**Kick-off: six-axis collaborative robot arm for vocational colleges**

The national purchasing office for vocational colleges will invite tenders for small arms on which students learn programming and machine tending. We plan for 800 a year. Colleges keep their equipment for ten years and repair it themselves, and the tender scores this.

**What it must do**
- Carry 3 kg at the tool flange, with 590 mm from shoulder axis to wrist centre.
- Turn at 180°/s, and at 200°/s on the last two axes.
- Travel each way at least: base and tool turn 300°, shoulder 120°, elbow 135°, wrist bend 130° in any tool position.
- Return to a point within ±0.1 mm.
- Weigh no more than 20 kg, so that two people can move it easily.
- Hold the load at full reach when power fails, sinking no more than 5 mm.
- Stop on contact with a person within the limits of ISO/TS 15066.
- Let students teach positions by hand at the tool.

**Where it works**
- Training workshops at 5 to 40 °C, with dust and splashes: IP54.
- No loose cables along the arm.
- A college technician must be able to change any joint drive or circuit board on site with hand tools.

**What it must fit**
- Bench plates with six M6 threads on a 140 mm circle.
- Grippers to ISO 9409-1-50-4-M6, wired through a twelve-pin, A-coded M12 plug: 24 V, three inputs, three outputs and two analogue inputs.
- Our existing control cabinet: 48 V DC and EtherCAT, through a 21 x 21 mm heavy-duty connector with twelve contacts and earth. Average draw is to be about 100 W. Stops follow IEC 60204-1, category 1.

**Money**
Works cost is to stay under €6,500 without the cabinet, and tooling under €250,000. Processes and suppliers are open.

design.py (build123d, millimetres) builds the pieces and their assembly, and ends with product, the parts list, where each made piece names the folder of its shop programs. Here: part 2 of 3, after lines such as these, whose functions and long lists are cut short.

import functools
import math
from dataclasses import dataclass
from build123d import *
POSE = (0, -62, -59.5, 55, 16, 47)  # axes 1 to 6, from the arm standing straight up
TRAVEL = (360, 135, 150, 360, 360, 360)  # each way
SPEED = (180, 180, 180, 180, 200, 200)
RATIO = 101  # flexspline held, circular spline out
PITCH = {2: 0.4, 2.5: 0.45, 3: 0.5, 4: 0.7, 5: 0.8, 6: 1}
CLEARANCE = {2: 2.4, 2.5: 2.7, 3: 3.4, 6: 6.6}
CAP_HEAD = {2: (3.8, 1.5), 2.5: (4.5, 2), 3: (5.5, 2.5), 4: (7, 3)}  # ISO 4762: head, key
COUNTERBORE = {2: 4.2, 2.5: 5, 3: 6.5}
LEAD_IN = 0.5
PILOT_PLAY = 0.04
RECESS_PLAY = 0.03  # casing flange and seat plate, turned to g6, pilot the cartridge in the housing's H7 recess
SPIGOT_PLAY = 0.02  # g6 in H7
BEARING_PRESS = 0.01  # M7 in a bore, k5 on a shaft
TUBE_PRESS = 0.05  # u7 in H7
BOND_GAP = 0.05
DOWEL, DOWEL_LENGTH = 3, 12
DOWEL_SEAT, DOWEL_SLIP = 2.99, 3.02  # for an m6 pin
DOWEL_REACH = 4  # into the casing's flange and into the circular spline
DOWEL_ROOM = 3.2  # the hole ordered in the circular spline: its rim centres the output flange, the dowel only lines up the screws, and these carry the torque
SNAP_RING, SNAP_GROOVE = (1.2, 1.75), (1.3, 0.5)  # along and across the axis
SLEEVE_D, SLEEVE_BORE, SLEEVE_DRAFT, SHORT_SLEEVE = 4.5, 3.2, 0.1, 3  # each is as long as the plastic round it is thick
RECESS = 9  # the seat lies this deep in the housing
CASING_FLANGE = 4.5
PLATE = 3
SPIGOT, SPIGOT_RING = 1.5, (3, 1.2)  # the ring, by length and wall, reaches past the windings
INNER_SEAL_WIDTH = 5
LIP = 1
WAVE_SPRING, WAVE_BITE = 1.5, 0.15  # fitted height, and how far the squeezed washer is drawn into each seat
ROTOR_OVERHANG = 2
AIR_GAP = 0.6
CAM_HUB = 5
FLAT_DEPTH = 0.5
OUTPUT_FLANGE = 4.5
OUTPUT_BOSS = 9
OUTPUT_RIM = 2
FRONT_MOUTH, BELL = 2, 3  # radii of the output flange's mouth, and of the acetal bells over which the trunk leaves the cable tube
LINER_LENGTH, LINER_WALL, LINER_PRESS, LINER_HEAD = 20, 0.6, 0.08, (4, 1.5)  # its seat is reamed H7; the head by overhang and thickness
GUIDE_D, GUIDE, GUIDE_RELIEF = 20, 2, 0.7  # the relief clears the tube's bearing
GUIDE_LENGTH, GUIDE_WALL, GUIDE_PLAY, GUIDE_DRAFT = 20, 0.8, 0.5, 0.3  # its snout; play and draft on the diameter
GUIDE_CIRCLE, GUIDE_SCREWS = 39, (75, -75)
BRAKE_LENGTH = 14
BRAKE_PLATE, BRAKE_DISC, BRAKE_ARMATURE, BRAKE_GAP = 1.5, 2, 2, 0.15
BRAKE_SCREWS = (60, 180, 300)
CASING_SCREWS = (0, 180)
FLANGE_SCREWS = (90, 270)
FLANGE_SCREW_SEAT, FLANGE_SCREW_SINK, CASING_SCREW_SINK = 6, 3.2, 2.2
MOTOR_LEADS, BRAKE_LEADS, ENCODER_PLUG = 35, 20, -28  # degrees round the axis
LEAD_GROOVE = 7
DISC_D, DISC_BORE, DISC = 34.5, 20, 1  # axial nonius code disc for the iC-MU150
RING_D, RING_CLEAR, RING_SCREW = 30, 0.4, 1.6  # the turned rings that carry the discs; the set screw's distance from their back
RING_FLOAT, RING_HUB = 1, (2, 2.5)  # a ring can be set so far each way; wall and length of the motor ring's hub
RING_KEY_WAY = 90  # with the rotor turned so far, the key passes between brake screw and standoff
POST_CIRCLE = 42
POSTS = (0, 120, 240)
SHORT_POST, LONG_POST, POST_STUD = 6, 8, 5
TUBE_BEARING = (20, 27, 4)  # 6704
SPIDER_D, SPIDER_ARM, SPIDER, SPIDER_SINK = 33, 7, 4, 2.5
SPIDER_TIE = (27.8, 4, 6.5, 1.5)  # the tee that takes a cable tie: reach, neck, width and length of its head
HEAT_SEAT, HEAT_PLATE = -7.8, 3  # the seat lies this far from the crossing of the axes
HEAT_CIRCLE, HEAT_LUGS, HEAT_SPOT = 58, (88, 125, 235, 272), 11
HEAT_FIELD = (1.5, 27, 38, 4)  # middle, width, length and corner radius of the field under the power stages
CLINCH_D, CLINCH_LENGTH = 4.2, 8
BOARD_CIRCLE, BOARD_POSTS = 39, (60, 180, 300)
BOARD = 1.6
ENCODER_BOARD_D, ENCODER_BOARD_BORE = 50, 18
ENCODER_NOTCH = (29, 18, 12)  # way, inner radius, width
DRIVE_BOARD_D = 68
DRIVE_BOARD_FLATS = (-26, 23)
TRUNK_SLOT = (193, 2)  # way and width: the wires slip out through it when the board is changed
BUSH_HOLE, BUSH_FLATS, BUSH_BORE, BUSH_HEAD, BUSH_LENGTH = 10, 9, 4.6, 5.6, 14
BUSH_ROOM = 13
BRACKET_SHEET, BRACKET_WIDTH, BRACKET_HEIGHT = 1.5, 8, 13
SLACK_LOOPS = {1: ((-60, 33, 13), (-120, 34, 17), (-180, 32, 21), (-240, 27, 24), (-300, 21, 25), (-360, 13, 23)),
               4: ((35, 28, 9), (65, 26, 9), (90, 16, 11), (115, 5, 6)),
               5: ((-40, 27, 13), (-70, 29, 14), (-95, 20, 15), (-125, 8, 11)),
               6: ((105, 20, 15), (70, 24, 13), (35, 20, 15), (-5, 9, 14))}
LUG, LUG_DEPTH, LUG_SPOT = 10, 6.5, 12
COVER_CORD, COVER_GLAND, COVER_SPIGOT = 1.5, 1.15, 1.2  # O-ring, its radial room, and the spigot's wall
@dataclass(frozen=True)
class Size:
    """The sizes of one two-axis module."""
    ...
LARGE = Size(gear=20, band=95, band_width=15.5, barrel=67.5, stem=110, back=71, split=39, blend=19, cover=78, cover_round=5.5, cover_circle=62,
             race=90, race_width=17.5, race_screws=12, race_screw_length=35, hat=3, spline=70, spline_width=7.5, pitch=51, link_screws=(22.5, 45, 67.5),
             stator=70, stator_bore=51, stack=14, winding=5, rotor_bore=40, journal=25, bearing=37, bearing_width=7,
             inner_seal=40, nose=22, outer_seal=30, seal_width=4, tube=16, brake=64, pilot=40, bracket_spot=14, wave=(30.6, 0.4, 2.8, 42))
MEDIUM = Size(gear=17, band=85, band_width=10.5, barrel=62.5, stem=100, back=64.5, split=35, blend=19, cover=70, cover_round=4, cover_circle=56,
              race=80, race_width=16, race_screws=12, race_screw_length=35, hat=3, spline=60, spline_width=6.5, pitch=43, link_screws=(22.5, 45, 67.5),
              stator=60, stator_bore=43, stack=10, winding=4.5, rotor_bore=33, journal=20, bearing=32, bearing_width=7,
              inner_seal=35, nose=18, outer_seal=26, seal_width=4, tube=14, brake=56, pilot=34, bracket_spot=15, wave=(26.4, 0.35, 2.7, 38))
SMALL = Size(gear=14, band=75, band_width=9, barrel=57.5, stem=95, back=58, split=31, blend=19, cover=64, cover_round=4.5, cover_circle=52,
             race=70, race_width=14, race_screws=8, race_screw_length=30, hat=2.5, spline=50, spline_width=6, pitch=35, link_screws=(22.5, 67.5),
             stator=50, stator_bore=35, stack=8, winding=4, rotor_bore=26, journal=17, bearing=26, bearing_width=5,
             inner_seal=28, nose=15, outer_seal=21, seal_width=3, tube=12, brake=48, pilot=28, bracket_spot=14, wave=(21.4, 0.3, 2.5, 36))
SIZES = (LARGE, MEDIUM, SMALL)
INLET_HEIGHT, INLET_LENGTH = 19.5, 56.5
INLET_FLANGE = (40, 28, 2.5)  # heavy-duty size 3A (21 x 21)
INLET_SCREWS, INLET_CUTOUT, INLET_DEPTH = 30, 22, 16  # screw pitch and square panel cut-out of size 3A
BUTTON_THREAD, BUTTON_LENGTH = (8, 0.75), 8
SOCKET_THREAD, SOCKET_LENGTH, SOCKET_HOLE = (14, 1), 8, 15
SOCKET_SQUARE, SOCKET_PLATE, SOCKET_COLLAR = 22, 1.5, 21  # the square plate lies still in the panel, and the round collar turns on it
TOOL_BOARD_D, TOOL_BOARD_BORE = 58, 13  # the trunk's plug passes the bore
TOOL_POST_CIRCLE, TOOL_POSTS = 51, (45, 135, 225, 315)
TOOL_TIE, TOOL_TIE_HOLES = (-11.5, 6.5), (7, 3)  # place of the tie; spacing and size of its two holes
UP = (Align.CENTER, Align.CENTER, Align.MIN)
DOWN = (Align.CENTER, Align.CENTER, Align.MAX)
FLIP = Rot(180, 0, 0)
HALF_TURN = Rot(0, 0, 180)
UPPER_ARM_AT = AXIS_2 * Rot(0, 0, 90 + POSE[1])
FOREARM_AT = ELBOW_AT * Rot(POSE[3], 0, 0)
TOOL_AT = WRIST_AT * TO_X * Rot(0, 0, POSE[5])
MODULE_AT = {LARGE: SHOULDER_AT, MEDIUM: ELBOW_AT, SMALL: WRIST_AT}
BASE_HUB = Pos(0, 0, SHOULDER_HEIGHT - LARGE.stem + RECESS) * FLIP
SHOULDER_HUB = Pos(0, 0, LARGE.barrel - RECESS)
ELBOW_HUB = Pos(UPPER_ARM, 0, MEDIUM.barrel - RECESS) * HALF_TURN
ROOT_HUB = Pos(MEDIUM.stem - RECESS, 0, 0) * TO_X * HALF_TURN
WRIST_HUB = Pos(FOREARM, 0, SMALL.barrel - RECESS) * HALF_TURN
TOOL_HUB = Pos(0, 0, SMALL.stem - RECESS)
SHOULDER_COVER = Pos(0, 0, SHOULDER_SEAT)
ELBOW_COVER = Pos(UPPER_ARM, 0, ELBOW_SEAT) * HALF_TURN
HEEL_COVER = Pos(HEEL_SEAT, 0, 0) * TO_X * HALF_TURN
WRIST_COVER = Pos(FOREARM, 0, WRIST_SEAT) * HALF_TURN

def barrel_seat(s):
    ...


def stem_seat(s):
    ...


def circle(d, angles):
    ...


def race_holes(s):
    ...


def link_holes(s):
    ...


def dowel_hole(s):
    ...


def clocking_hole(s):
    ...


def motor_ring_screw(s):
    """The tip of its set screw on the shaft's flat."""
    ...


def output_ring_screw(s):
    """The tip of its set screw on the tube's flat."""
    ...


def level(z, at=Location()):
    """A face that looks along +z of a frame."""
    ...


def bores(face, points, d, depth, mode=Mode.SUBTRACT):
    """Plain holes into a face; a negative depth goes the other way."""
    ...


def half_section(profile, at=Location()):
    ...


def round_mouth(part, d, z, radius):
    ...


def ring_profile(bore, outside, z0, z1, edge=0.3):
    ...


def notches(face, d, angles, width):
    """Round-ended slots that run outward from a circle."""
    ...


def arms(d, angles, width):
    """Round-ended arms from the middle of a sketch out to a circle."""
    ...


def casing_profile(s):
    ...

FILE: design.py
def lead_groove(s, face):
    return notches(face, 2 * s.lead_radius, [MOTOR_LEADS], LEAD_GROOVE)


def make_motor_casing(s):
    with BuildPart() as casing:
        revolve(half_section(casing_profile(s)), Axis.Z)
        bores(level(CASING_FLANGE), race_holes(s), CLEARANCE[3], CASING_FLANGE)
        bores(level(CASING_FLANGE), clocking_hole(s), DOWEL_SLIP, CASING_FLANGE)
        bores(level(CASING_FLANGE), circle(s.race_circle, CASING_SCREWS), CLEARANCE[2], CASING_FLANGE)
        bores(Plane.XY, circle(s.race_circle, CASING_SCREWS), COUNTERBORE[2], -CASING_SCREW_SINK)
        bores(level(s.z_wall), circle(s.brake_circle, BRAKE_SCREWS), 2.5, s.z_wall - s.z_back)
        extrude(lead_groove(s, level(s.z_back)), amount=s.z_wall + 1 - s.z_back, mode=Mode.SUBTRACT)
    return casing.part


def snap_groove(s, d, way):
    """In front of the fixed bearing: outward (1) from a bore, or inward (-1) from a shaft."""
    width, depth = SNAP_GROOVE
    return [(d + 2 * way * depth, s.z_snap), (d - way, s.z_snap), (d - way, s.z_snap + width), (d + 2 * way * depth, s.z_snap + width)]


def seat_plate_profile(s):
    """The shaft's fixed bearing goes in from the gear's side, against a shoulder that takes the wave generator's pull."""
    (reach, wall), low, top, seat = SPIGOT_RING, CASING_FLANGE - SPIGOT, s.z_seal + INNER_SEAL_WIDTH + LEAD_IN, s.bearing - BEARING_PRESS
    spigot, rim, hat, step, boss = s.stator + BOND_GAP - SPIGOT_PLAY, s.race - RECESS_PLAY, s.spline + 3 - SPIGOT_PLAY, s.z_hat + s.hat - 1, s.inner_seal + 4
    return [(s.bearing - 3, low), (s.stator - 2 * wall, low), (s.stator - 2 * wall, CASING_FLANGE - reach, 0.2), (spigot, CASING_FLANGE - reach, 0.3), (spigot, CASING_FLANGE),
            (rim, CASING_FLANGE, 0.3), (rim, s.z_hat, 0.3), (hat, s.z_hat), (hat, step, 0.2), (boss, step), (boss, top, LEAD_IN),
            (s.inner_seal, top, LEAD_IN), (s.inner_seal, s.z_seal), (seat, s.z_seal, 0.3), (seat, CASING_FLANGE), (s.bearing - 3, CASING_FLANGE)]


def make_seat_plate(s):
    with BuildPart() as plate:
        revolve(half_section(seat_plate_profile(s)), Axis.Z)
        revolve(half_section(snap_groove(s, s.bearing, 1)), Axis.Z, mode=Mode.SUBTRACT)
        bores(level(s.z_hat), race_holes(s), CLEARANCE[3], PLATE)
        bores(level(s.z_hat), circle(s.race_circle, CASING_SCREWS), CLEARANCE[2], PLATE)
    return plate.part


def shaft_profile(s):
    shoulder, seat, stop, tail = s.journal + 2.5, s.rotor_bore - BOND_GAP, s.z_stack - ROTOR_OVERHANG, s.tail - SPIGOT_PLAY
    journal, front = s.journal + BEARING_PRESS, stop + s.stack + 2 * ROTOR_OVERHANG
    return [(s.tube + 1, s.z_tail, 0.3), (tail, s.z_tail, 0.3), (tail, s.z_back + LIP), (journal, s.z_back + 2 * LIP), (journal, s.z_wall), (shoulder, s.z_wall),
            (shoulder, stop - 1.5), (s.rotor_bore + 2, stop - 1.5), (s.rotor_bore + 2, stop), (seat, stop), (seat, front, LEAD_IN), (shoulder, front),
            (shoulder, CASING_FLANGE), (journal, CASING_FLANGE), (journal, s.z_cam, 0.2), (tail, s.z_cam), (tail, s.z_spline - 1), (s.nose, s.z_spline),
            (s.nose, s.z_nose, 0.4), (s.tube + 1, s.z_nose, 0.2)]


def shaft_flats(s):
    """From, to and distance from the axis: for brake disc and motor ring, and for the wave generator's D bore."""
    return [(s.z_tail - 1, s.z_back - 0.5, s.tail / 2 - FLAT_DEPTH), (s.z_cam, s.z_spline, s.nose / 2)]


def make_motor_shaft(s):
    with BuildPart() as shaft:
        revolve(half_section(shaft_profile(s)), Axis.Z)
        revolve(half_section(snap_groove(s, s.journal, -1)), Axis.Z, mode=Mode.SUBTRACT)
        for z0, z1, x in shaft_flats(s):
            with Locations((x, 0, z0)):
                Box(2, s.tail, z1 - z0, align=(Align.MIN, Align.CENTER, Align.MIN), mode=Mode.SUBTRACT)
    return shaft.part


def output_flange_profile(s):
    low, top, seal = s.z_spline - OUTPUT_RIM, s.z_link + OUTPUT_BOSS, s.z_spline + 0.6
    return [(s.spline + 0.02, low, LEAD_IN), (s.spline + 5, low, 0.3), (s.spline + 5, s.z_link, LEAD_IN), (s.pilot - PILOT_PLAY, s.z_link), (s.pilot - PILOT_PLAY, top, 1),
            (s.tube_bore, top), (s.tube_bore, s.z_tube), (s.tube_seat, s.z_tube), (s.tube_seat, s.z_nose + 0.5, 0.3), (s.nose + 2, s.z_nose + 0.5),
            (s.nose + 2, seal + s.seal_width), (s.outer_seal, seal + s.seal_width), (s.outer_seal, seal, 0.3), (s.pitch + 1, seal), (s.pitch + 1, s.z_spline), (s.spline + 0.02, s.z_spline)]


def make_output_flange(s):
    with BuildPart() as flange:
        revolve(half_section(output_flange_profile(s)), Axis.Z)
        round_mouth(flange, s.tube_bore, s.z_link + OUTPUT_BOSS, FRONT_MOUTH)
        bores(level(s.z_link), link_holes(s) + circle(s.spline_circle, FLANGE_SCREWS), CLEARANCE[3], OUTPUT_FLANGE)
        bores(level(s.z_link), circle(s.spline_circle, FLANGE_SCREWS), FLANGE_SCREW_SEAT, FLANGE_SCREW_SINK)
        bores(level(s.z_link), dowel_hole(s), DOWEL_SEAT, OUTPUT_FLANGE)
    return flange.part


def cable_tube_profile(s):
    slip, press = s.tube_seat - SPIGOT_PLAY, s.tube_seat + TUBE_PRESS
    return [(s.tube_bore, s.z_end, 0.2), (slip, s.z_end, 0.2), (slip, s.z_board - 1), (s.tube, s.z_board), (s.tube, s.z_nose - 1), (press, s.z_nose), (press, s.z_tube, 0.2),
            (s.tube_bore, s.z_tube, 0.2)]


def make_cable_tube(s):
    with BuildPart() as tube:
        revolve(half_section(cable_tube_profile(s)), Axis.Z)
        with Locations(output_ring_screw(s)):
            Box(2 * RING_SCREW, s.tube, 1, align=UP, mode=Mode.SUBTRACT)
    return tube.part


def motor_ring_profile(s):
    """It slides on the shaft's tail, clear of its end, until its set screw locks the gap between code disc and read head."""
    (wall, length), pilot, face, back = RING_HUB, DISC_BORE - PILOT_PLAY, s.z_motor_disc - 0.8 * DISC, s.z_brake - RING_CLEAR
    hub, floor = s.tail + 2 * wall, s.z_tail - RING_FLOAT
    return [(s.tube + 1, face, 0.2), (pilot, face, 0.2), (pilot, s.z_motor_disc), (RING_D, s.z_motor_disc, 0.3), (RING_D, back, 0.3), (hub, back), (hub, back + length, 0.3),
            (s.tail, back + length, 0.3), (s.tail, floor), (s.tube + 1, floor)]


def output_ring_profile(s):
    """Bored through, it is set along the cable tube in the same way, and is the journal of the tube's rear bearing."""
    bore, _, width = TUBE_BEARING
    pilot, face, back, journal = DISC_BORE - PILOT_PLAY, s.z_output_disc + 0.8 * DISC, s.z_spider + RING_CLEAR, bore + BEARING_PRESS
    return [(s.tube_seat, s.z_spider - width, 0.3), (journal, s.z_spider - width, 0.3), (journal, s.z_spider), (bore + 2, s.z_spider), (bore + 2, back), (RING_D, back, 0.3),
            (RING_D, s.z_output_disc, 0.3), (pilot, s.z_output_disc), (pilot, face, 0.2), (s.tube_seat, face, 0.3)]


def make_motor_ring(s):
    with BuildPart() as ring:
        revolve(half_section(motor_ring_profile(s)), Axis.Z)
        bores(Plane(motor_ring_screw(s)), [(0, 0)], 2, -RING_D / 2)
    return ring.part


def make_output_ring(s):
    with BuildPart() as ring:
        revolve(half_section(output_ring_profile(s)), Axis.Z)
        bores(Plane(output_ring_screw(s)), [(0, 0)], 2, -RING_D / 2)
    return ring.part


def spider_outline():
    reach, neck, head, length = SPIDER_TIE
    with BuildSketch() as outline:
        Circle(SPIDER_D / 2)
        arms(POST_CIRCLE, POSTS, SPIDER_ARM)
        arms(GUIDE_CIRCLE, GUIDE_SCREWS, SPIDER_ARM)
        fillet(outline.vertices().filter_by(lambda v: math.hypot(v.X, v.Y) < SPIDER_D / 2 + 0.1), 2)
        Rectangle(reach, neck, align=(Align.MIN, Align.CENTER))
        with Locations((reach, 0)):
            Rectangle(length, head, align=(Align.MAX, Align.CENTER))
    return outline.sketch


def make_bearing_spider():
    """Holds the cable tube true to the encoder board. Its bearing centres it before it is screwed down, and floats along the bore."""
    with BuildPart() as spider:
        extrude(spider_outline(), amount=SPIDER)
        revolve(half_section([(0, 0), (TUBE_BEARING[1] + 0.6, 0), (TUBE_BEARING[1], 0.3), (TUBE_BEARING[1], SPIDER), (0, SPIDER)]), Axis.Z, mode=Mode.SUBTRACT)
        bores(level(SPIDER), circle(POST_CIRCLE, POSTS), CLEARANCE[2.5], SPIDER)
        bores(level(SPIDER), circle(POST_CIRCLE, POSTS), COUNTERBORE[2.5], SPIDER_SINK)
        bores(level(SPIDER), circle(GUIDE_CIRCLE, GUIDE_SCREWS), 3, SPIDER)
    return spider.part


def liner_profile(s):
    """z = 0 is the end of the output flange's boss."""
    (overhang, head), bore, seat = LINER_HEAD, s.tube_bore - 2 * LINER_WALL, s.tube_bore + LINER_PRESS
    rim = s.tube_bore + 2 * overhang
    return [(bore, -LINER_LENGTH, 0.2), (seat, -LINER_LENGTH, 0.2), (seat, 0, FRONT_MOUTH / 2), (rim, 0), (rim, head, LEAD_IN), (bore, head)]


def make_tube_liner(s):
    """Keeps the trunk off the aluminium where it leaves the cable tube for the link."""
    with BuildPart() as liner:
        revolve(half_section(liner_profile(s)), Axis.Z)
        round_mouth(liner, *liner_profile(s)[-1], BELL)
    return liner.part


def guide_bore(s):
    """From the bell to the tip of the snout; z = 0 is the spider's back."""
    mouth = s.tube_bore - GUIDE_PLAY - 2 * GUIDE_WALL
    return [(mouth, GUIDE), (mouth - GUIDE_DRAFT, LIP - GUIDE_LENGTH), (mouth + GUIDE_DRAFT, -GUIDE_LENGTH)]


def make_cable_guide(s):
    """Stands still on the spider of a stem's drive and reaches into the turning tube, so the trunk bends over nothing that turns."""
    snout, screws = s.tube_bore - GUIDE_PLAY, circle(GUIDE_CIRCLE, GUIDE_SCREWS)
    with BuildPart() as guide:
        with BuildSketch():
            Circle(GUIDE_D / 2)
            arms(GUIDE_CIRCLE, GUIDE_SCREWS, SPIDER_ARM + 1)
        extrude(amount=GUIDE, taper=-1)
        Cone(TUBE_BEARING[1] / 2 + GUIDE_RELIEF, TUBE_BEARING[1] / 2, GUIDE_RELIEF, align=UP, mode=Mode.SUBTRACT)
        revolve(half_section([(0, GUIDE_RELIEF), (snout + BELL, GUIDE_RELIEF), (snout, GUIDE - BELL), (snout - GUIDE_DRAFT, -GUIDE_LENGTH), (0, -GUIDE_LENGTH)]), Axis.Z)
        revolve(half_section([(0, GUIDE), *guide_bore(s), (0, -GUIDE_LENGTH)]), Axis.Z, mode=Mode.SUBTRACT)
        round_mouth(guide, *guide_bore(s)[0], BELL)
        with Locations(*screws):
            Cone(SPIDER_ARM / 2 + SLEEVE_DRAFT, SPIDER_ARM / 2, SHORT_SLEEVE, align=UP)
            Cone(SLEEVE_D / 2, SLEEVE_D / 2 + SLEEVE_DRAFT / 2, SHORT_SLEEVE, align=UP, mode=Mode.SUBTRACT)
    return guide.part


def heat_field(margin):
    middle, width, length, corner = HEAT_FIELD
    with Locations((middle, 0)):
        RectangleRounded(width + 2 * margin, length + 2 * margin, corner + margin)


def make_heat_plate():
    """Carries the drive board, and leads its 6 W to four lugs of the housing: 3 K/W with the gap pad."""
    with BuildPart() as plate:
        with BuildSketch():
            heat_field(1)
            arms(HEAT_CIRCLE, HEAT_LUGS, LUG)
            arms(BOARD_CIRCLE, BOARD_POSTS, LUG - 1)
            Circle(BUSH_ROOM / 2, mode=Mode.SUBTRACT)
        extrude(amount=HEAT_PLATE)
        bores(Plane.XY, circle(HEAT_CIRCLE, HEAT_LUGS), CLEARANCE[3], -HEAT_PLATE)
        bores(Plane.XY, circle(BOARD_CIRCLE, BOARD_POSTS), CLINCH_D, -HEAT_PLATE)
    return plate.part


def make_gap_pad():
    """Soft, insulating gap filler of 6 W/m K; the parts under the board sink into it."""
    with BuildPart() as pad:
        with BuildSketch():
            heat_field(0)
            Circle(BUSH_ROOM / 2, mode=Mode.SUBTRACT)
            with Locations(*circle(BOARD_CIRCLE, BOARD_POSTS)):
                Circle(CLINCH_D + 1, mode=Mode.SUBTRACT)
        extrude(amount=CLINCH_LENGTH - HEAT_PLATE)
    return pad.part


def make_encoder_board():
    way, inner, width = ENCODER_NOTCH
    with BuildPart() as board:
        with BuildSketch():
            Circle(ENCODER_BOARD_D / 2)
            Circle(ENCODER_BOARD_BORE / 2, mode=Mode.SUBTRACT)
            with Locations(Rot(0, 0, -way) * Pos(inner + width / 2, 0)):
                RectangleRounded(width, width, 2, mode=Mode.SUBTRACT)
        extrude(amount=BOARD)
        bores(Plane.XY, circle(POST_CIRCLE, POSTS), CLEARANCE[2.5], -BOARD)
    return board.part


def make_drive_board():
    left, right = DRIVE_BOARD_FLATS
    with BuildPart() as board:
        with BuildSketch():
            Circle(DRIVE_BOARD_D / 2)
            with Locations(((left + right) / 2, 0)):
                Rectangle(right - left, DRIVE_BOARD_D + 1, mode=Mode.INTERSECT)
        extrude(amount=BOARD)
        with BuildSketch():
            Circle(BUSH_HOLE / 2)
            Rectangle(BUSH_HOLE + 1, BUSH_FLATS, mode=Mode.INTERSECT)
            Rectangle(DRIVE_BOARD_D, TRUNK_SLOT[1], rotation=TRUNK_SLOT[0], align=(Align.MIN, Align.CENTER))
        extrude(amount=BOARD, mode=Mode.SUBTRACT)
        bores(Plane.XY, circle(BOARD_CIRCLE, BOARD_POSTS), CLEARANCE[2.5], -BOARD)
    return board.part


def make_tool_board():
    spacing, d = TOOL_TIE_HOLES
    with BuildPart() as board:
        Cylinder(TOOL_BOARD_D / 2, BOARD, align=UP)
        bores(Plane.XY, [(0, 0)], TOOL_BOARD_BORE, -BOARD)
        bores(Plane(Pos(*TOOL_TIE)), circle(spacing, (0, 180)), d, -BOARD)
        bores(Plane.XY, circle(TOOL_POST_CIRCLE, TOOL_POSTS), CLEARANCE[2.5], -BOARD)
    return board.part


# ---------------------------------------------------------------- drive cartridge: bought pieces
def make_flexspline(s):  # round and without teeth, as are its cam and ring
    top = s.z_hat + s.hat
    with BuildPart() as hat:
        revolve(half_section([(s.pitch - 1, top - 0.5), (s.spline + 3, top - 0.5), (s.spline + 3, s.z_hat), (s.spline + 6, s.z_hat), (s.spline + 6, s.z_hat + 0.8),
                              (s.spline + 8.6, s.z_hat + 0.8), (s.spline + 8.6, s.z_hat), (s.race - 0.02, s.z_hat, 0.3), (s.race - 0.02, top), (s.pitch, top),
                              (s.pitch, s.z_spline), (s.pitch - 1, s.z_spline)]), Axis.Z)
        bores(level(top), race_holes(s), CLEARANCE[3], s.hat)
        bores(level(top), circle(s.race_circle, CASING_SCREWS), CLEARANCE[2], s.hat)
    return hat.part


def raceway(s, play):
    """The vee in which the crossed rollers run."""
    middle = s.z_race - s.race_width / 2
    return [(s.spline + play, middle - 3.5), (s.spline + 7 + play, middle), (s.spline + play, middle + 3.5)]


def make_outer_race(s):
    low = s.z_hat + s.hat
    with BuildPart() as race:
        revolve(half_section([(s.spline + 0.2, low), *raceway(s, 0.2), (s.spline + 0.2, s.z_race), (s.race - 0.02, s.z_race, 0.2), (s.race - 0.02, low)]), Axis.Z)
        bores(level(s.z_race), race_holes(s), CLEARANCE[3], s.race_width)
        bores(level(low), circle(s.race_circle, CASING_SCREWS), 2, -6)
    return race.part


def make_inner_race(s):
    low, top = s.z_hat + s.hat + 0.5, s.z_spline - s.spline_width
    with BuildPart() as race:
        revolve(half_section([(s.pitch + 2, low), (s.spline, low), *raceway(s, 0), (s.spline, top), (s.pitch + 2, top)]), Axis.Z)
    return race.part


def make_circular_spline(s):
    low = s.z_spline - s.spline_width
    with BuildPart() as spline:
        revolve(half_section([(s.pitch + 0.2, low), (s.spline, low), (s.spline, s.z_spline, 0.3), (s.pitch + 4.3, s.z_spline), (s.pitch + 4.3, s.z_spline - 0.8),
                              (s.pitch + 1.8, s.z_spline - 0.8), (s.pitch + 1.8, s.z_spline), (s.pitch + 0.2, s.z_spline)]), Axis.Z)
        bores(level(s.z_spline), link_holes(s) + circle(s.spline_circle, FLANGE_SCREWS), 3, s.spline_width)
        bores(level(s.z_spline), dowel_hole(s), DOWEL_ROOM, DOWEL_REACH)
    return spline.part


def make_wave_generator(s):
    """Ordered with a D bore; retaining compound takes up the play and the thrust."""
    low = s.z_cam + CAM_HUB
    with BuildPart() as cam:
        revolve(half_section([(s.tail, s.z_cam), (s.tail + 8, s.z_cam, 0.3), (s.tail + 8, low), (s.pitch - 1.1, low, 0.3), (s.pitch - 1.1, s.z_spline, 0.3),
                              (s.pitch - 3.5, s.z_spline), (s.pitch - 3.5, s.z_spline - 1), (s.pitch - 9, s.z_spline - 1), (s.pitch - 9, s.z_spline), (s.tail, s.z_spline)]), Axis.Z)
        with Locations((s.nose / 2 + SPIGOT_PLAY, 0, s.z_cam)):
            Box(2, s.tail / 2, s.z_spline - s.z_cam, align=(Align.MIN, Align.CENTER, Align.MIN))
    return cam.part


def make_stator(s):
    with BuildPart() as stack:
        with BuildSketch(level(s.z_stack)):
            Circle(s.stator / 2)
            Circle(s.stator_bore / 2, mode=Mode.SUBTRACT)
            with PolarLocations(s.stator_bore / 2, 18):
                Rectangle(2.4, 1.2, mode=Mode.SUBTRACT)  # slot mouths
        extrude(amount=s.stack)
    return stack.part


def make_windings(s):
    with BuildPart() as windings:
        for z in (s.z_stack - s.winding, s.z_stack + s.stack):
            revolve(half_section(ring_profile(s.stator_bore + 2.6, s.stator - 3.6, z, z + s.winding, 1)), Axis.Z)
    return windings.part


def make_rotor(s):
    outside = s.stator_bore / 2 - AIR_GAP
    with BuildPart() as rotor:
        with BuildSketch(level(s.z_stack - ROTOR_OVERHANG)):
            Circle(outside)
            Circle(s.rotor_bore / 2, mode=Mode.SUBTRACT)
            with PolarLocations(outside, 20):
                Rectangle(4, 0.5, mode=Mode.SUBTRACT)  # between the magnets
        extrude(amount=s.stack + 2 * ROTOR_OVERHANG)
    return rotor.part


def make_bearing_ring(bore, outside, width, outer):
    third = (outside - bore) / 3
    with BuildPart() as ring:
        revolve(half_section(ring_profile(*((bore + third + 0.1, outside) if outer else (bore, bore + third)), 0, width)), Axis.Z)
        with Locations((0, 0, width / 2)):  # the row of balls, and its groove
            Torus((outside + bore) / 4, 0.45 * third + 0.03 * outer, mode=Mode.SUBTRACT if outer else Mode.ADD)
    return ring.part


def make_snap_ring(d, way):
    """Without lugs, as it lies in the groove of a bore (1) or a shaft (-1)."""
    (thick, wide), floor = SNAP_RING, d + 2 * way * SNAP_GROOVE[1]
    with BuildPart() as ring:
        revolve(half_section([(floor, 0), (floor - 2 * way * wide, 0), (floor - 2 * way * wide, thick), (floor, thick)]), Axis.Z, 330 if way > 0 else 345)
    return ring.part


def make_wave_spring(s):
    """Three waves, as they lie squeezed by 1 to 1.3 mm from their free height, at 1200 MPa at most."""
    bore, sheet, _, _ = s.wave
    wave = (WAVE_SPRING + 2 * WAVE_BITE - sheet) / 2
    edges = [Edge.make_spline([(*circle(d, [a])[0], wave * (1 + math.cos(math.radians(3 * a)))) for a in range(0, 360, 10)], periodic=True) for d in (bore, s.wave_d)]
    with BuildPart() as spring:
        extrude(Face.make_surface_from_curves(*edges), amount=sheet, dir=(0, 0, 1))
    return spring.part


def make_lip_seal(bore, outside, width):  # at its fitted sizes; as sold, its rubber case is 0.2 larger
    with BuildPart() as seal:
        revolve(half_section([(bore + 1.6, 0), (outside, 0, 0.2), (outside, width), (outside - 1.6, width), (outside - 1.6, 1), (bore + 2.6, 1),
                              (bore + 1.4, width - 0.4), (bore, width - 1)]), Axis.Z)
    return seal.part


def make_o_ring(bore, cord=1):
    with BuildPart() as ring:
        Torus((bore + cord) / 2, cord / 2)
    return ring.part


def make_brake_magnet(s):
    screws, face = circle(s.brake_circle, BRAKE_SCREWS), s.z_back - BRAKE_PLATE - BRAKE_DISC - BRAKE_ARMATURE - BRAKE_GAP
    with BuildPart() as magnet:
        revolve(half_section(ring_profile(s.tail + 6, s.brake, s.z_brake, face)), Axis.Z)
        revolve(half_section(ring_profile(s.tail + 6, s.brake, s.z_back - BRAKE_PLATE, s.z_back)), Axis.Z)
        bores(level(s.z_back), screws, 4.5, s.z_back - face, Mode.ADD)  # spacer sleeves
        bores(level(s.z_back), screws, CLEARANCE[2.5], BRAKE_LENGTH)
        bores(level(s.z_brake), circle(POST_CIRCLE, POSTS), 2.5, -POST_STUD - 1.5)
        extrude(lead_groove(s, level(s.z_brake)), amount=BRAKE_LENGTH, mode=Mode.SUBTRACT)
    return magnet.part


def make_brake_armature(s):
    top = s.z_back - BRAKE_PLATE - BRAKE_DISC - BRAKE_GAP  # released; coil, springs and stroke stay inside the unit
    with BuildPart() as armature:
        revolve(half_section(ring_profile(s.tail + 6, s.brake, top - BRAKE_ARMATURE, top)), Axis.Z)
        bores(level(top), circle(s.brake_circle, BRAKE_SCREWS), 4.6, BRAKE_ARMATURE)
        extrude(lead_groove(s, level(top)), amount=-BRAKE_ARMATURE, mode=Mode.SUBTRACT)
    return armature.part


def make_brake_disc(s):
    top = s.z_back - BRAKE_PLATE - BRAKE_GAP / 2
    with BuildPart() as disc:
        bores(level(top), [(0, 0)], s.brake - 14, BRAKE_DISC, Mode.ADD)
        bores(level(top), [(0, 0)], s.tail + 5, 8, Mode.ADD)
        with BuildSketch(level(top)):
            Circle(s.tail / 2)
            split(bisect_by=Plane.YZ.offset(s.tail / 2 - FLAT_DEPTH + 0.02), keep=Keep.BOTTOM)
        extrude(amount=-8, mode=Mode.SUBTRACT)
    return disc.part


def make_code_disc():
    with BuildPart() as disc:
        Cylinder(DISC_D / 2, DISC, align=UP)
        bores(Plane.XY, [(0, 0)], DISC_BORE, -DISC)
    return disc.part


# ---------------------------------------------------------------- other bought pieces
def key_socket(z, across, depth):
    with BuildSketch(level(z)) as socket:
        RegularPolygon(across / 2, 6, major_radius=False)
    extrude(socket.sketch, amount=-depth, mode=Mode.SUBTRACT)


def make_cap_screw(d, length):
    head, key = CAP_HEAD[d]
    with BuildPart() as screw:
        revolve(half_section([(0, -length), (d, -length, 0.12 * d), (d, 0), (head, 0), (head, d, 0.1 * d), (0, d)]), Axis.Z)
        key_socket(d, key, 0.55 * d)
    return screw.part

def make_button_screw(length):
    with BuildPart() as screw:  # ISO 7380 M3
        with BuildSketch(Plane.XZ):
            with BuildLine():
                Polyline((1.3, 1.65), (0, 1.65), (0, -length), (1.15, -length), (1.5, 0.35 - length), (1.5, 0), (2.85, 0), (2.85, 0.25))
                RadiusArc((2.85, 0.25), (1.3, 1.65), -3)
            make_face()
        revolve(axis=Axis.Z)
        key_socket(1.65, 2, 1)
    return screw.part


def make_set_screw(d, length):
    with BuildPart() as screw:
        revolve(half_section([(0, -length), (d, -length, 0.12 * d), (d, 0), (0, 0)]), Axis.Z)
        key_socket(0, 0.45 * d, 0.4 * length)
    return screw.part


def make_dowel():
    with BuildPart() as dowel:
        Cylinder(DOWEL / 2, DOWEL_LENGTH, align=UP)
        chamfer(dowel.edges().filter_by(GeomType.CIRCLE), 0.3)
    return dowel.part


def make_sleeve(length):
    with BuildPart() as sleeve:
        Cylinder(SLEEVE_D / 2, length, align=DOWN)
        bores(Plane.XY, [(0, 0)], SLEEVE_BORE, length)
    return sleeve.part


def make_standoff(length):
    with BuildPart() as post:
        with BuildSketch():
            RegularPolygon(2.5, 6, major_radius=False, rotation=30)
        extrude(amount=length)
        Cylinder(1.25, POST_STUD, align=DOWN)
        bores(level(length), [(0, 0)], 2.5, POST_STUD)
    return post.part


def make_clinch_standoff():  # without its flush head
    with BuildPart() as post:
        Cylinder(CLINCH_D / 2, CLINCH_LENGTH, align=UP)
        bores(Plane.XY, [(0, 0)], 2.5, -CLINCH_LENGTH)
    return post.part


def make_cable_bush():
    tail = BUSH_HEAD - BUSH_LENGTH
    with BuildPart() as bush:
        revolve(half_section([(BUSH_BORE, 0), (BUSH_BORE, tail), (BUSH_HOLE - 1.8, tail), (BUSH_HOLE + 1, -BOARD - 0.1), (BUSH_HOLE - 0.2, -BOARD - 0.1), (BUSH_HOLE - 0.2, 0)]), Axis.Z)
        Box(2 * BUSH_HOLE, BUSH_FLATS - 0.2, 2 * BUSH_LENGTH, mode=Mode.INTERSECT)
        revolve(half_section([(BUSH_BORE, 0), (BUSH_HOLE + 3, 0), (BUSH_HOLE + 3, BUSH_HEAD, 0.8), (BUSH_BORE, BUSH_HEAD, 0.8)]), Axis.Z)
        with Locations((0, BUSH_HOLE / 2)):  # hinged at one side, it closes round the trunk
            Box(0.3, 2 * BUSH_HOLE, 2 * BUSH_LENGTH, mode=Mode.SUBTRACT)
    return bush.part


def make_inlet():
    """Bulkhead housing and insert of the 21 x 21 heavy-duty size; z = 0 is the flat of the base."""
    width, height, sink = INLET_FLANGE
    with BuildPart() as inlet:  # with its flange gasket in one
        with BuildSketch():
            RectangleRounded(width, height, 3)
        extrude(amount=-sink)
        for start, end, across in ((0, 20.5, 22), (20.5, 22, 25), (22, 23, 23), (23, 26.5, 26), (26.5, 39.5, 24), (39.5, 42, 21), (42, INLET_LENGTH, 16)):
            with BuildSketch(level(start)):
                RectangleRounded(across, across, 3)
            extrude(amount=end - start)
        chamfer(inlet.faces().sort_by(Axis.Z)[-1].edges(), 0.8)
        for z, d, span in ((16, 3, 26), (35.5, 4, 31.5)):  # catch pins and pivots of the lever
            with Locations(Pos(0, 0, z) * Rot(90, 0, 0)):
                Cylinder(d / 2, span)
        bores(Plane.XY, circle(INLET_SCREWS, (0, 180)), CLEARANCE[3], sink)
        bores(level(-sink), [(0, 0)], INLET_CUTOUT - 4, -12)
        bores(level(INLET_LENGTH), [(0, 0), *circle(11, range(0, 360, 30))], 2, 10)
    return inlet.part


def make_inlet_lever():
    with BuildPart() as lever:
        with BuildSketch(Plane.XZ) as side:
            Polygon((-17, 39.5), (-17, 32), (-5, 30), (-3, 12), (3, 12), (4, 39.5), align=None)
            fillet(side.vertices().filter_by(lambda v: v.X > -10), 2)
        extrude(amount=15.75, both=True)
        with Locations((-15.75, 0, 25)):
            Box(30, 29, 40, align=(Align.MIN, Align.CENTER, Align.CENTER), mode=Mode.SUBTRACT)
        with Locations(Pos(0, 0, 35.5) * Rot(90, 0, 0)):
            Cylinder(2, 40, mode=Mode.SUBTRACT)
    return lever.part


def port_stud():
    """Thread and collar of what is screwed into a port; z = 0 is the panel's floor."""
    return [(0, -SOCKET_LENGTH), (SOCKET_THREAD[0], -SOCKET_LENGTH, LEAD_IN), (SOCKET_THREAD[0], SOCKET_PLATE), (SOCKET_COLLAR, SOCKET_PLATE), (SOCKET_COLLAR, SOCKET_PLATE + LIP, 0.3)]


def make_tool_socket():
    collar = SOCKET_PLATE + LIP
    with BuildPart() as socket:  # IEC 61076-2-101, M12 A-coded, 12 pins
        revolve(half_section([*port_stud(), (19, collar), (19, 5, LEAD_IN), (15, 5), (15, 8, LEAD_IN), (12, 8), (12, 0), (8.2, 0), (8.2, 7.5), (0, 7.5)]), Axis.Z)
        with Locations((0, 0, collar)), PolarLocations(17 / 2, 2, 45):  # spanner flats
            Box(2, SOCKET_COLLAR, 3, align=(Align.MIN, Align.CENTER, Align.MIN), mode=Mode.SUBTRACT)
        bores(level(7.5), circle(6, range(0, 360, 40)) + circle(2.2, range(0, 360, 120)), 0.9, 4)
    return socket.part


def make_blanking_plug():
    with BuildPart() as plug:
        revolve(half_section([*port_stud(), (15, SOCKET_PLATE + LIP), (15, 5, LEAD_IN), (0, 5)]), Axis.Z)
        key_socket(5, 6, 4)
    return plug.part


def make_push_button():  # body, plunger and panel seal in one
    with BuildPart() as button:
        revolve(half_section([(0, -BUTTON_LENGTH), (BUTTON_THREAD[0], -BUTTON_LENGTH, LEAD_IN), (BUTTON_THREAD[0], 0), (9.5, 0), (9.5, 0.8, 0.4), (6.4, 0.8), (6.4, 0),
                              (6, 0), (6, 1, 0.3), (0, 1)]), Axis.Z)
    return button.part


# ---------------------------------------------------------------- the six drives
@dataclass(frozen=True, eq=False)
class Drive:
    axis: int
    name: str
    size: Size
    in_barrel: bool
    module: str  # the body that carries the cartridge
    link: str  # the body on its output
    hub: Location

    at = property(lambda d: MODULE_AT[d.size] * (barrel_seat if d.in_barrel else stem_seat)(d.size))
    rotor = property(lambda d: f"rotor {d.axis}")
    board = property(lambda d: f"Drive board-{SIZES.index(d.size) + 1}")
    bracket = property(lambda d: d.hub * Pos(*d.size.bracket_at, d.size.z_web) * Rot(0, 0, -90 if d.axis in SLACK_LOOPS else 0))


DRIVES = (Drive(1, "base turn", LARGE, False, "shoulder module", "base", BASE_HUB),
          Drive(2, "shoulder", LARGE, True, "shoulder module", "upper arm", UPPER_ARM_AT * SHOULDER_HUB),
          Drive(3, "elbow", MEDIUM, True, "elbow module", "upper arm", UPPER_ARM_AT * ELBOW_HUB),
          Drive(4, "forearm roll", MEDIUM, False, "elbow module", "forearm", FOREARM_AT * ROOT_HUB),
          Drive(5, "wrist bend", SMALL, True, "wrist module", "forearm", FOREARM_AT * WRIST_HUB),
          Drive(6, "tool roll", SMALL, False, "wrist module", "tool", TOOL_AT * TOOL_HUB))
MODULES = {LARGE: "Shoulder", MEDIUM: "Elbow", SMALL: "Wrist"}
COVERS = ((LARGE, UPPER_ARM_AT * SHOULDER_COVER), (MEDIUM, UPPER_ARM_AT * ELBOW_COVER), (SMALL, FOREARM_AT * WRIST_COVER), (MEDIUM, FOREARM_AT * HEEL_COVER))
COVER_COPIES = (*[(f"{name} cover-1", f"{name} cover O-ring-1", f"Cover sleeve-{2 * k + 1}", f"Cover sleeve-{2 * k + 2}") for k, name in enumerate(MODULES.values())],
                ("Heel lid-1", "Elbow cover O-ring-2"))
TOOL_FLOOR = TOOL_HUB.position.Z + SMALL.z_web
TOOL_BOARD_AT = TOOL_AT * Pos(0, 0, TOOL_FLOOR + SHORT_POST)


def on(at, points, z, turn=Location()):
    return [at * Pos(x, y, z) * turn for x, y in points]


def heat_plate_at(s):
    return MODULE_AT[s] * Pos(0, 0, HEAT_SEAT) * FLIP


def drive_board_at(s):
    return heat_plate_at(s) * Pos(0, 0, CLINCH_LENGTH)


@functools.cache
def drive_places(d):
    """Where the pieces of a drive stand, by the body that they move with."""
    s, at, hub, g = d.size, d.at, d.hub, d.size.gear
    up = lambda z, turn=Location(): [at * Pos(0, 0, z) * turn]
    posts, tube, set_screw = circle(POST_CIRCLE, POSTS), at * HALF_TURN, Pos(0, 0, 3)
    bearings, tube_bearing = up(CASING_FLANGE) + up(s.z_wall - s.bearing_width), up(s.z_spider, FLIP)
    fixed = {f"{name} {g}": [at] for name in ("Motor casing", "Stator", "Windings", "Seat plate", "Flexspline", "Outer race", "Brake magnet", "Brake armature")}
    fixed |= {f"Bearing outer ring {g}": bearings, f"Wave spring {g}": up(s.z_back + LIP - WAVE_BITE),
              f"Bore snap ring {g}": up(s.z_snap), f"Inner seal {g}": up(s.z_seal), f"Hat O-ring {g}": up(s.z_hat + 0.4),
              f"Band {g}": up(RECESS), f"Seam seal {g}": up(RECESS) + up(s.z_rim, FLIP),
              f"Race screw M3x{s.race_screw_length}": on(at, race_holes(s), s.z_race), "Dowel": on(at, clocking_hole(s), DOWEL_REACH - DOWEL_LENGTH),
              "Casing screw": on(at, circle(s.race_circle, CASING_SCREWS), CASING_SCREW_SINK, FLIP), "Brake screw": on(at, circle(s.brake_circle, BRAKE_SCREWS), s.z_brake, FLIP),
              "Long standoff": on(at, posts, s.z_brake, FLIP), "Encoder board": up(s.z_board, FLIP), "Short standoff": on(at, posts, s.z_board - BOARD, FLIP),
              "Bearing spider": up(s.z_spider, FLIP), "Tube bearing outer ring": tube_bearing, "Spider screw": on(at, posts, s.z_spider - SPIDER + SPIDER_SINK, FLIP)}
    if d.in_barrel:
        plate, studs = heat_plate_at(s), circle(BOARD_CIRCLE, BOARD_POSTS)
        fixed |= {"Heat plate": [plate], "Clinch standoff": on(plate, studs, 0), "Lug screw": on(plate, circle(HEAT_CIRCLE, HEAT_LUGS), HEAT_PLATE),
                  "Gap pad": on(plate, [(0, 0)], HEAT_PLATE), "Board screw": on(drive_board_at(s), studs, BOARD)}
    else:
        guide = at * Pos(0, 0, s.z_spider - SPIDER) * FLIP
        ears = on(guide, circle(GUIDE_CIRCLE, GUIDE_SCREWS), SHORT_SLEEVE)
        fixed |= {f"Cable guide {g}": [guide], "Short sleeve": ears, "Guide screw": ears}
    shaft = at * Rot(0, 0, RING_KEY_WAY)
    rotor = {f"{name} {g}": [shaft] for name in ("Motor shaft", "Rotor", "Wave generator", "Brake disc", "Motor ring")}
    rotor |= {f"Bearing inner ring {g}": bearings, f"Shaft snap ring {g}": up(s.z_snap), "Code disc": up(s.z_motor_disc, FLIP), "Ring set screw": [shaft * motor_ring_screw(s) * set_screw]}
    output = {f"{name} {g}": [hub] for name in ("Inner race", "Circular spline", "Output flange")}
    output |= {f"Outer seal {g}": on(hub, [(0, 0)], s.z_spline + 0.6 + s.seal_width, FLIP), f"Spline O-ring {g}": on(hub, [(0, 0)], s.z_spline - 0.4),
               f"Cable tube {g}": [tube], f"Output ring {g}": [tube], "Code disc": up(s.z_output_disc), "Ring set screw": [tube * output_ring_screw(s) * set_screw],
               "Tube bearing inner ring": tube_bearing, "Flange screw": on(hub, circle(s.spline_circle, FLANGE_SCREWS), s.z_link - FLANGE_SCREW_SINK),
               "Dowel": on(hub, dowel_hole(s), s.z_spline - DOWEL_REACH), "Link screw": on(hub, link_holes(s), s.z_web), f"Tube liner {g}": up(s.z_link + OUTPUT_BOSS)}
    if d.link != "tool":
        output |= {"Cable bracket": [d.bracket], "Board screw": on(d.bracket, [(0, 0)], BRACKET_SHEET)}
    return {d.module: fixed, d.rotor: rotor, d.link: output}


@functools.cache
def drive_copies():
    """Every copy in the drives: drive, body, piece, name of the copy, place."""
    rows = []
    for d in DRIVES:
        for body, pieces in drive_places(d).items():
            for piece, places in pieces.items():
                for at in places:
                    rows.append((d, body, piece, f"{piece}-{sum(r[2] == piece for r in rows) + 1}", at))
    return rows


def placed(piece, part):
    return [at * part for _, _, name, _, at in drive_copies() if name == piece]


def copies(d, *kinds, body=None):
    """The names of a drive's copies of these kinds."""
    return [copy for kind in kinds for drive, where, piece, copy, _ in drive_copies() if drive is d and piece.startswith(kind) and body in (None, where)]


def one(d, kind, body=None):
    return copies(d, kind, body=body)[0]


def extra(piece, count):
    """The copies of a piece that follow those in the drives."""
    first = sum(r[2] == piece for r in drive_copies())
    return run(piece, first + 1, count)


def run(piece, first, count):
    return [f"{piece}-{first + k}" for k in range(count)]


def spot(at, x=0, y=0, z=0):
    return [round(v, 3) for v in (at * Pos(x, y, z)).position]


def way(at, x=0, y=0, z=0):
    return [round(v, 6) for v in ((at * Pos(x, y, z)).position - at.position).normalized()]


# ---------------------------------------------------------------- parts list
# gear: mean and peak torque; motor: torque, peak, phase current, lead; brake: torque and current; shaft bearing
RATINGS = {LARGE: dict(gear=(64, 107), motor=(1.0, 2.8, 7, "AWG18"), brake=(1.3, 0.17), bearing=6805),
           MEDIUM: dict(gear=(51, 70), motor=(0.5, 1.4, 4.5, "AWG20"), brake=(0.7, 0.14), bearing=6804),
           SMALL: dict(gear=(14, 36), motor=(0.25, 0.7, 3.4, "AWG22"), brake=(0.35, 0.11), bearing=6803)}
EFFICIENCY = 0.7
# Stretched level with 3 kg, axes 2, 3 and 5 bear 57, 29 and 6 N m; their brakes hold 131, 71 and 35 N m.
GRAMS = {"Flexspline": (70, 58, 42), "Outer race": (330, 245, 180), "Inner race": (265, 180, 120), "Circular spline": (95, 62, 42), "Wave generator": (100, 65, 41),
         "Stator": (125, 68, 40), "Windings": (100, 70, 43), "Rotor": (92, 54, 33), "Brake magnet": (190, 148, 105), "Brake armature": (38, 30, 21), "Brake disc": (26, 19, 14)}
WHITE, GREY, CAP_GREY = "#f4f4ef paint", "#8f8f8a paint", "#bfbdb4 plastic"


def made(name, material, finish, **more):
    return {name: {"folder": name.lower().replace(" ", "_"), "material": material, "finish": finish, **more}}


def thread(d, start, end, male=False, pitch=None):
    return {"male": male, "d": d, "pitch": pitch or PITCH[d], "from": list(start), "to": list(end)}


def tapped(d, points, z0, z1):
    return [thread(d, (*p, z0), (*p, z1)) for p in points]


def module_pieces(s):
    g, rating, module = s.gear, RATINGS[s], MODULES[s]
    gear = f"strain wave reducer, open hollow hat unit {g}, high torque, 100 to 1, {rating['gear'][1]} N m peak"
    motor = f"frameless torque motor {s.stator} x {s.stack}, bore {s.rotor_bore}, 48 V, {rating['motor'][0]} N m, with thermistor"
    brake = f"slim spring-applied brake {rating['brake'][0]} N m, 48 V, bore {s.tail}, {s.brake} x {BRAKE_LENGTH}"
    bore, sheet, free, rate = s.wave
    washer = f"wave spring washer {s.wave_d:g} x {bore} x {sheet}, free height {free}, {rate} N/mm, {s.preload:.0f} N at {WAVE_SPRING}"
    unit = lambda name, bought, material, finish, **more: {f"{name} {g}": {"bought": bought, "material": material, "finish": finish, "grams": GRAMS[name][SIZES.index(s)], **more}}
    seal = lambda bore, outside, width: {"bought": f"rotary shaft seal {bore} x {outside} x {width}, nbr", "material": "rubber NBR", "finish": "black rubber", "grams": width - 1}
    snap = lambda kind, d: {"bought": f"lugless circlip for a {kind}, {d} x {SNAP_RING[0]}", "material": "spring steel", "finish": "blackened steel", "grams": round(d / 21, 1), "flexible": True}
    return {
        **made(f"{module} housing", "aluminium A356", WHITE), **made(f"{module} cap", "PC-ABS", CAP_GREY), **made(f"{module} cap gasket", "foam", "grey rubber"),
        **made(f"{module} cover", "PC-ABS", CAP_GREY), f"{module} cover O-ring": {"bought": f"ORING {int(s.cover_spigot)}x{COVER_CORD}"},
        **made(f"Band {g}", "acetal (POM)", "#d3d9ee plastic"), **made(f"Seam seal {g}", "rubber NBR", "black rubber"), **made(f"Motor casing {g}", "aluminium 6061-T6", "aluminium"),
        **made(f"Seat plate {g}", "aluminium 6061-T6", "aluminium"), **made(f"Motor shaft {g}", "alloy steel 42CrMo4", "bright steel"),
        **made(f"Output flange {g}", "aluminium 7075-T6", "aluminium"), **made(f"Cable tube {g}", "aluminium 6061-T6", "aluminium"),
        **made(f"Motor ring {g}", "aluminium 6061-T6", "aluminium"), **made(f"Output ring {g}", "aluminium 6061-T6", "aluminium"),
        **made(f"Tube liner {g}", "acetal (POM)", "white plastic"), **made(f"Cable guide {g}", "acetal (POM)", "white plastic"),
        **unit("Flexspline", gear, "alloy steel", "bright steel"), **unit("Inner race", gear, "bearing steel", "bright steel"),
        **unit("Outer race", gear, "bearing steel", "grey steel", threads=tapped(2, circle(s.race_circle, CASING_SCREWS), s.z_hat + s.hat, s.z_hat + s.hat + 6)),
        **unit("Circular spline", gear, "ductile iron", "grey steel", threads=tapped(3, link_holes(s) + circle(s.spline_circle, FLANGE_SCREWS), s.z_spline, s.z_spline - s.spline_width)),
        **unit("Wave generator", gear, "bearing steel", "bright steel"),
        **unit("Stator", motor, "laminated silicon steel", "steel"), **unit("Windings", motor, "copper, potted", "copper"),
        **unit("Rotor", motor, "steel ring with neodymium magnets", "nickel"),
        **unit("Brake magnet", brake, "steel", "blackened steel", threads=tapped(2.5, circle(POST_CIRCLE, POSTS), s.z_brake, s.z_brake + POST_STUD + 1.5)),
        **unit("Brake armature", brake, "steel", "zinc steel"), **unit("Brake disc", brake, "steel with friction lining", "#6b4f3a plastic"),
        f"Bearing outer ring {g}": {"bought": f"BEARING {rating['bearing']}"}, f"Bearing inner ring {g}": {"bought": f"BEARING {rating['bearing']}"},
        f"Wave spring {g}": {"bought": washer, "material": "spring steel", "finish": "bright steel", "grams": round(s.bearing * sheet / 16, 1), "flexible": True},
        f"Bore snap ring {g}": snap("bore", s.bearing), f"Shaft snap ring {g}": snap("shaft", s.journal),
        f"Inner seal {g}": seal(s.journal, s.inner_seal, INNER_SEAL_WIDTH), f"Outer seal {g}": seal(s.nose, s.outer_seal, s.seal_width),
        f"Hat O-ring {g}": {"bought": f"ORING {s.spline + 6}x1"}, f"Spline O-ring {g}": {"bought": f"ORING {s.pitch + 2}x1"},
        f"Race screw M3x{s.race_screw_length}": {"bought": f"ISO4762 M3x{s.race_screw_length}"}}


def tube_tolerances(s):
    """The press fits that alone hold the cable tube, with the output's code disc, and its liner."""
    band = lambda d, size: {"at": [d / 2, 0, s.z_tube - FRONT_MOUTH], "size": size}
    return {f"Output flange {s.gear}": {"features": [band(s.tube_seat, "H7")]},
            f"Cable tube {s.gear}": {"features": [band(s.tube_seat + TUBE_PRESS, "h7"), band(s.tube_bore, "H7")]}}


def sleeve_piece(length):
    return {"bought": f"round spacer sleeve for M3, {SLEEVE_D} x {SLEEVE_BORE} x {length:g}, brass", "material": "brass", "finish": "nickel", "grams": round(length / 15, 1)}


def standoff_piece(length):
    return {"bought": f"male-female hexagon standoff M2.5 x {length} + {POST_STUD}, 5 across flats, brass", "material": "brass", "finish": "brass", "grams": round(0.18 * length, 1),
            "threads": [thread(2.5, (0, 0, 0), (0, 0, -POST_STUD), male=True), thread(2.5, (0, 0, length), (0, 0, length - POST_STUD))]}


# ---------------------------------------------------------------- joints and joins
def drive_joints(d):
    """Odd axes carry their module; even axes are carried by it. Each turns about its drive's z."""
    parent, child = (d.link, d.module) if d.axis % 2 else (d.module, d.link)
    travel, now = TRAVEL[d.axis - 1], POSE[d.axis - 1] * (-1 if d.axis == 5 else 1)
    line = {"type": "hinge", "at": spot(d.at), "axis": way(d.at, z=1)}
    return [{"name": d.name, "on": parent, "moves": child, "range": [-travel - now, travel - now], **line}, {"name": d.rotor, "on": d.module, "moves": d.rotor, **line}]


def drive_rating(d):
    (mean, peak), (torque, burst, _, _) = RATINGS[d.size]["gear"], RATINGS[d.size]["motor"]
    return {"joint": d.name, "by": [one(d, "Stator"), one(d, "Rotor")], "rated": min(mean, int(torque * RATIO * EFFICIENCY)),
            "peak": min(peak, int(burst * RATIO * EFFICIENCY)), "speed": SPEED[d.axis - 1], "brake": True}


def drive_joins(d):
    shaft, plate, flange = one(d, "Motor shaft"), one(d, "Seat plate"), one(d, "Output flange")
    joins = [[one(d, "Stator"), one(d, "Motor casing"), "glue"], [one(d, "Rotor"), shaft, "glue"], [one(d, "Wave generator"), shaft, "glue"],
             [one(d, "Code disc", d.rotor), one(d, "Motor ring"), "glue"], [one(d, "Code disc", d.link), one(d, "Output ring"), "glue"],
             *[[ring, shaft, "press"] for ring in copies(d, "Bearing inner ring")], [one(d, "Bearing outer ring"), plate, "press"],
             [one(d, "Bore snap ring"), plate, "snap"], [one(d, "Shaft snap ring"), shaft, "snap"],
             [one(d, "Cable tube"), flange, "press"], [one(d, "Tube liner"), one(d, "Cable tube"), "press"], [one(d, "Tube bearing inner ring"), one(d, "Output ring"), "press"],
             [one(d, "Inner seal"), plate, "press"], [one(d, "Outer seal"), flange, "press"],
             [one(d, "Dowel", d.link), flange, "press"], [one(d, "Dowel", d.module), f"{MODULES[d.size]} housing-1", "press"]]
    if d.in_barrel:
        joins += [[one(d, "Gap pad"), one(d, "Heat plate"), "glue"], *[[post, one(d, "Heat plate"), "press"] for post in copies(d, "Clinch standoff")]]
    return joins


# ---------------------------------------------------------------- order of assembly
def put(names, direction, travel):
    return {"put": [names] if isinstance(names, str) else names, "from": direction, "travel": travel}


def group(name, first, *steps):
    return {"group": name, "steps": [{"put": [first]}, *steps]}


def cartridge_steps(d):
    front, back, n = way(d.at, z=1), way(d.at, z=-1), d.axis
    inner, outer = copies(d, "Bearing inner ring"), copies(d, "Bearing outer ring")
    guide = [put(names, back, 30) for kind in ("Cable guide", "Short sleeve", "Guide screw") if (names := copies(d, kind))]
    return [
        group(f"shaft {n}", one(d, "Motor shaft"), put(one(d, "Rotor"), front, 70), put([inner[1], outer[1]], back, 40)),
        group(f"output {n}", one(d, "Output flange"), put(one(d, "Outer seal"), back, 15), put(one(d, "Cable tube"), back, 25), put(one(d, "Tube liner"), front, 30)),
        group(f"motor ring {n}", one(d, "Motor ring"), put(one(d, "Code disc", d.rotor), back, 10)),
        group(f"output ring {n}", one(d, "Output ring"), put(copies(d, "Tube bearing"), back, 10), put(one(d, "Code disc", d.link), front, 10)),
        group(f"cartridge {n}", one(d, "Motor casing"), put(copies(d, "Stator", "Windings"), front, 40), put(one(d, "Wave spring"), front, 45), put(f"@shaft {n}", front, 70),
              put(one(d, "Seat plate"), front, 50), put([inner[0], outer[0]], front, 50),
              *[put(one(d, kind), front, 45) for kind in ("Bore snap ring", "Shaft snap ring", "Inner seal", "Hat O-ring")],
              put(copies(d, "Flexspline", "Outer race", "Inner race", "Circular spline"), front, 45), put(copies(d, "Casing screw"), back, 50),
              put(one(d, "Wave generator"), front, 30),  # by the toothed end, where the flexspline gives
              put(one(d, "Spline O-ring"), front, 15), put(f"@output {n}", front, 120), put(one(d, "Dowel", d.link), front, 20), put(copies(d, "Flange screw"), front, 20),
              put(copies(d, "Brake magnet", "Brake armature", "Brake disc"), back, 40), put(copies(d, "Brake screw"), back, 40),
              put(f"@motor ring {n}", back, 25), put(copies(d, "Long standoff"), back, 25), put(one(d, "Encoder board"), back, 15),
              put(copies(d, "Short standoff"), back, 20), put(f"@output ring {n}", back, 15),
              put(one(d, "Ring set screw", d.rotor), way(d.at * Rot(0, 0, RING_KEY_WAY), x=1), 30),  # each with its disc held on the feeler
              put(one(d, "Ring set screw", d.link), way(d.at, x=-1), 30),
              put(one(d, "Bearing spider"), back, 10), put(copies(d, "Spider screw"), back, 15), *guide)]


def module_steps(s):
    pair = [d for d in DRIVES if d.size is s]
    barrel, cap_side = next(d for d in pair if d.in_barrel), way(MODULE_AT[s], z=-1)
    fit = [put(names, way(d.at, z=1), travel) for d in pair for names, travel in ((one(d, "Dowel", d.module), 25), (f"@cartridge {d.axis}", 100), (copies(d, "Race screw"), 60))]
    bands = [group(f"band {d.axis}", one(d, "Band"), *[put(seal, way(d.at, z=side), 10) for seal, side in zip(copies(d, "Seam seal"), (-1, 1))]) for d in pair]
    seams = [put(f"@band {d.axis}", way(d.at, z=1), 50) for d in pair]
    tilt = {"at": spot(drive_board_at(s), 30, 0, 17), "axis": way(MODULE_AT[s], y=-1), "angle": 12}
    board = {**put(barrel.board, way(MODULE_AT[s] * Rot(0, -12, 0), x=-1), 80), "turn": tilt}  # slid in aslant under the lugs, then swung down past the tongue
    return [*cartridge_steps(pair[0]), *cartridge_steps(pair[1]), *bands,
            group(f"heat plate {barrel.axis}", one(barrel, "Heat plate"), put(copies(barrel, "Clinch standoff"), way(MODULE_AT[s], z=1), 15)),
            group(barrel.module, f"{MODULES[s]} housing-1", *fit, put(f"@heat plate {barrel.axis}", cap_side, 70), put(copies(barrel, "Lug screw"), cap_side, 60),
                  put(one(barrel, "Gap pad"), cap_side, 60), board, put(copies(barrel, "Board screw", body=barrel.module), cap_side, 60), *seams)]


def link_steps(d):
    inward = way(d.hub, z=1)
    return [put(names, inward, 60) for kind in ("Link screw", "Cable bracket", "Board screw") if (names := copies(d, kind, body=d.link))]


def cap_steps(s):
    k, at, name = SIZES.index(s), MODULE_AT[s], MODULES[s]
    return [put(f"Cable bush-{k + 1}", way(at, z=-1), 60), group(f"{name} cap", f"{name} cap-1", put(f"{name} cap gasket-1", way(at, z=1), 30)),
            put(f"@{name} cap", way(at, z=-1), 70), *[put(run(piece, 2 * k + 1, 2), way(at, z=-1), 35) for piece in ("Cap sleeve", "Cap screw")],
            *[put(copy, way(at, x=-1), 15) for copy in (extra("Short sleeve", 3)[k], f"Button screw-{k + 1}")]]


def cover_steps(k):
    (cover, ring, *sleeves), outward = COVER_COPIES[k], way(COVERS[k][1], z=1)
    return [group(f"cover {k + 1}", cover, put(ring, way(COVERS[k][1], z=-1), 10)), put(f"@cover {k + 1}", outward, 25),
            *[put(sleeve, outward, 15) for sleeve in sleeves], put(run("Cover screw", 2 * k + 1, 2), outward, 25)]


# ---------------------------------------------------------------- harnesses
# Three 48 V rails come from the cabinet, which holds their fuses and the braking resistor; they share one return and loop through the three drive boards.
#   +48V, for the motor bridges alone: 1 A typical, 6.5 A without end, 13 A for the seconds of a lift; 8 A slow fuse.
#   SAFE_48V, for the brakes (through F1, 0.75 A) and the gate drivers: 1 A while the brakes lift, 0.4 A once they are held at half voltage; 1.6 A fuse.
#   AUX_48V, always on: 1 A; 1.6 A fuse. From it each drive board makes 5 V with a 1 A converter: 0.5 A for four encoder heads, and 0.3 A for the converter
#   to 3.3 V (0.4 A: controller, bus chip). The tool board takes it through its own F1 (1 A), and makes 24 V (1 A) and 3.3 V.
#   From the inlet to the wrist, +48V has two cores and contacts and the return three, all AWG22. With every fuse at its rating (8 and 11.2 A),
#   each carries 4 A at most, where a contact bears 5 A and a core in the bundle 5.3 A.
# At a stop button on cabinet or pendant, the drives halt the arm and hold it while the brakes close; 0.5 s later separate contacts open +48V and SAFE_48V
#   (IEC 60204-1, stop category 1). At a drive's fault or a loss of power they open at once. A turning motor cannot feed SAFE_48V, so the gates go dead,
#   and the brake coils discharge against the 35 V of a suppressor diode on each board: the brakes bite in about 20 ms, in which the tool sinks 1.5 mm at most.
#   The tool keeps its grip and the encoders go on counting turns; the controller stores that count before it switches AUX_48V off, with the brakes closed.
#   SAFE_48V without +48V lifts a brake, to free the arm by hand.
# Motors: three half bridges each, at J3 (barrel) and J4 (stem), with the winding's thermistor; their current is limited to the gear's peak torque (10.6 A rms for 2 s on size 20).
# Brakes: low-side switches at J5 and J6. Encoder boards: J7 and J8. Tool socket and buttons: J2, and J3 to J5 of the tool board. There are no fans.
TRUNK_PINS = {"+48V": (1, 2), "GND": (7, 8, 9), "PE": (3,), "AUX_48V": (4,), "SAFE_48V": (10,), "TXP": (5,), "TXN": (11,), "RXP": (6,), "RXN": (12,)}
TOOL_PINS = {"AUX_48V": (1,), "GND": (2,), "PE": (3,), "TXP": (5,), "TXN": (6,), "RXP": (7,), "RXN": (8,)}
INLET_PINS = {"+48V": (1, 2), "GND": (3, 4, 5), "AUX_48V": (6,), "SAFE_48V": (7,), "TXP": (9,), "TXN": (10,), "RXP": (11,), "RXN": (12,), "PE": ("PE",)}  # earth leads
LEAD_LENGTHS = {1: (85, 45, 45), 2: (105, 55, 55), 3: (105, 55, 55), 4: (80, 40, 40), 5: (105, 55, 55), 6: (80, 40, 40)}  # motor, brake, encoder
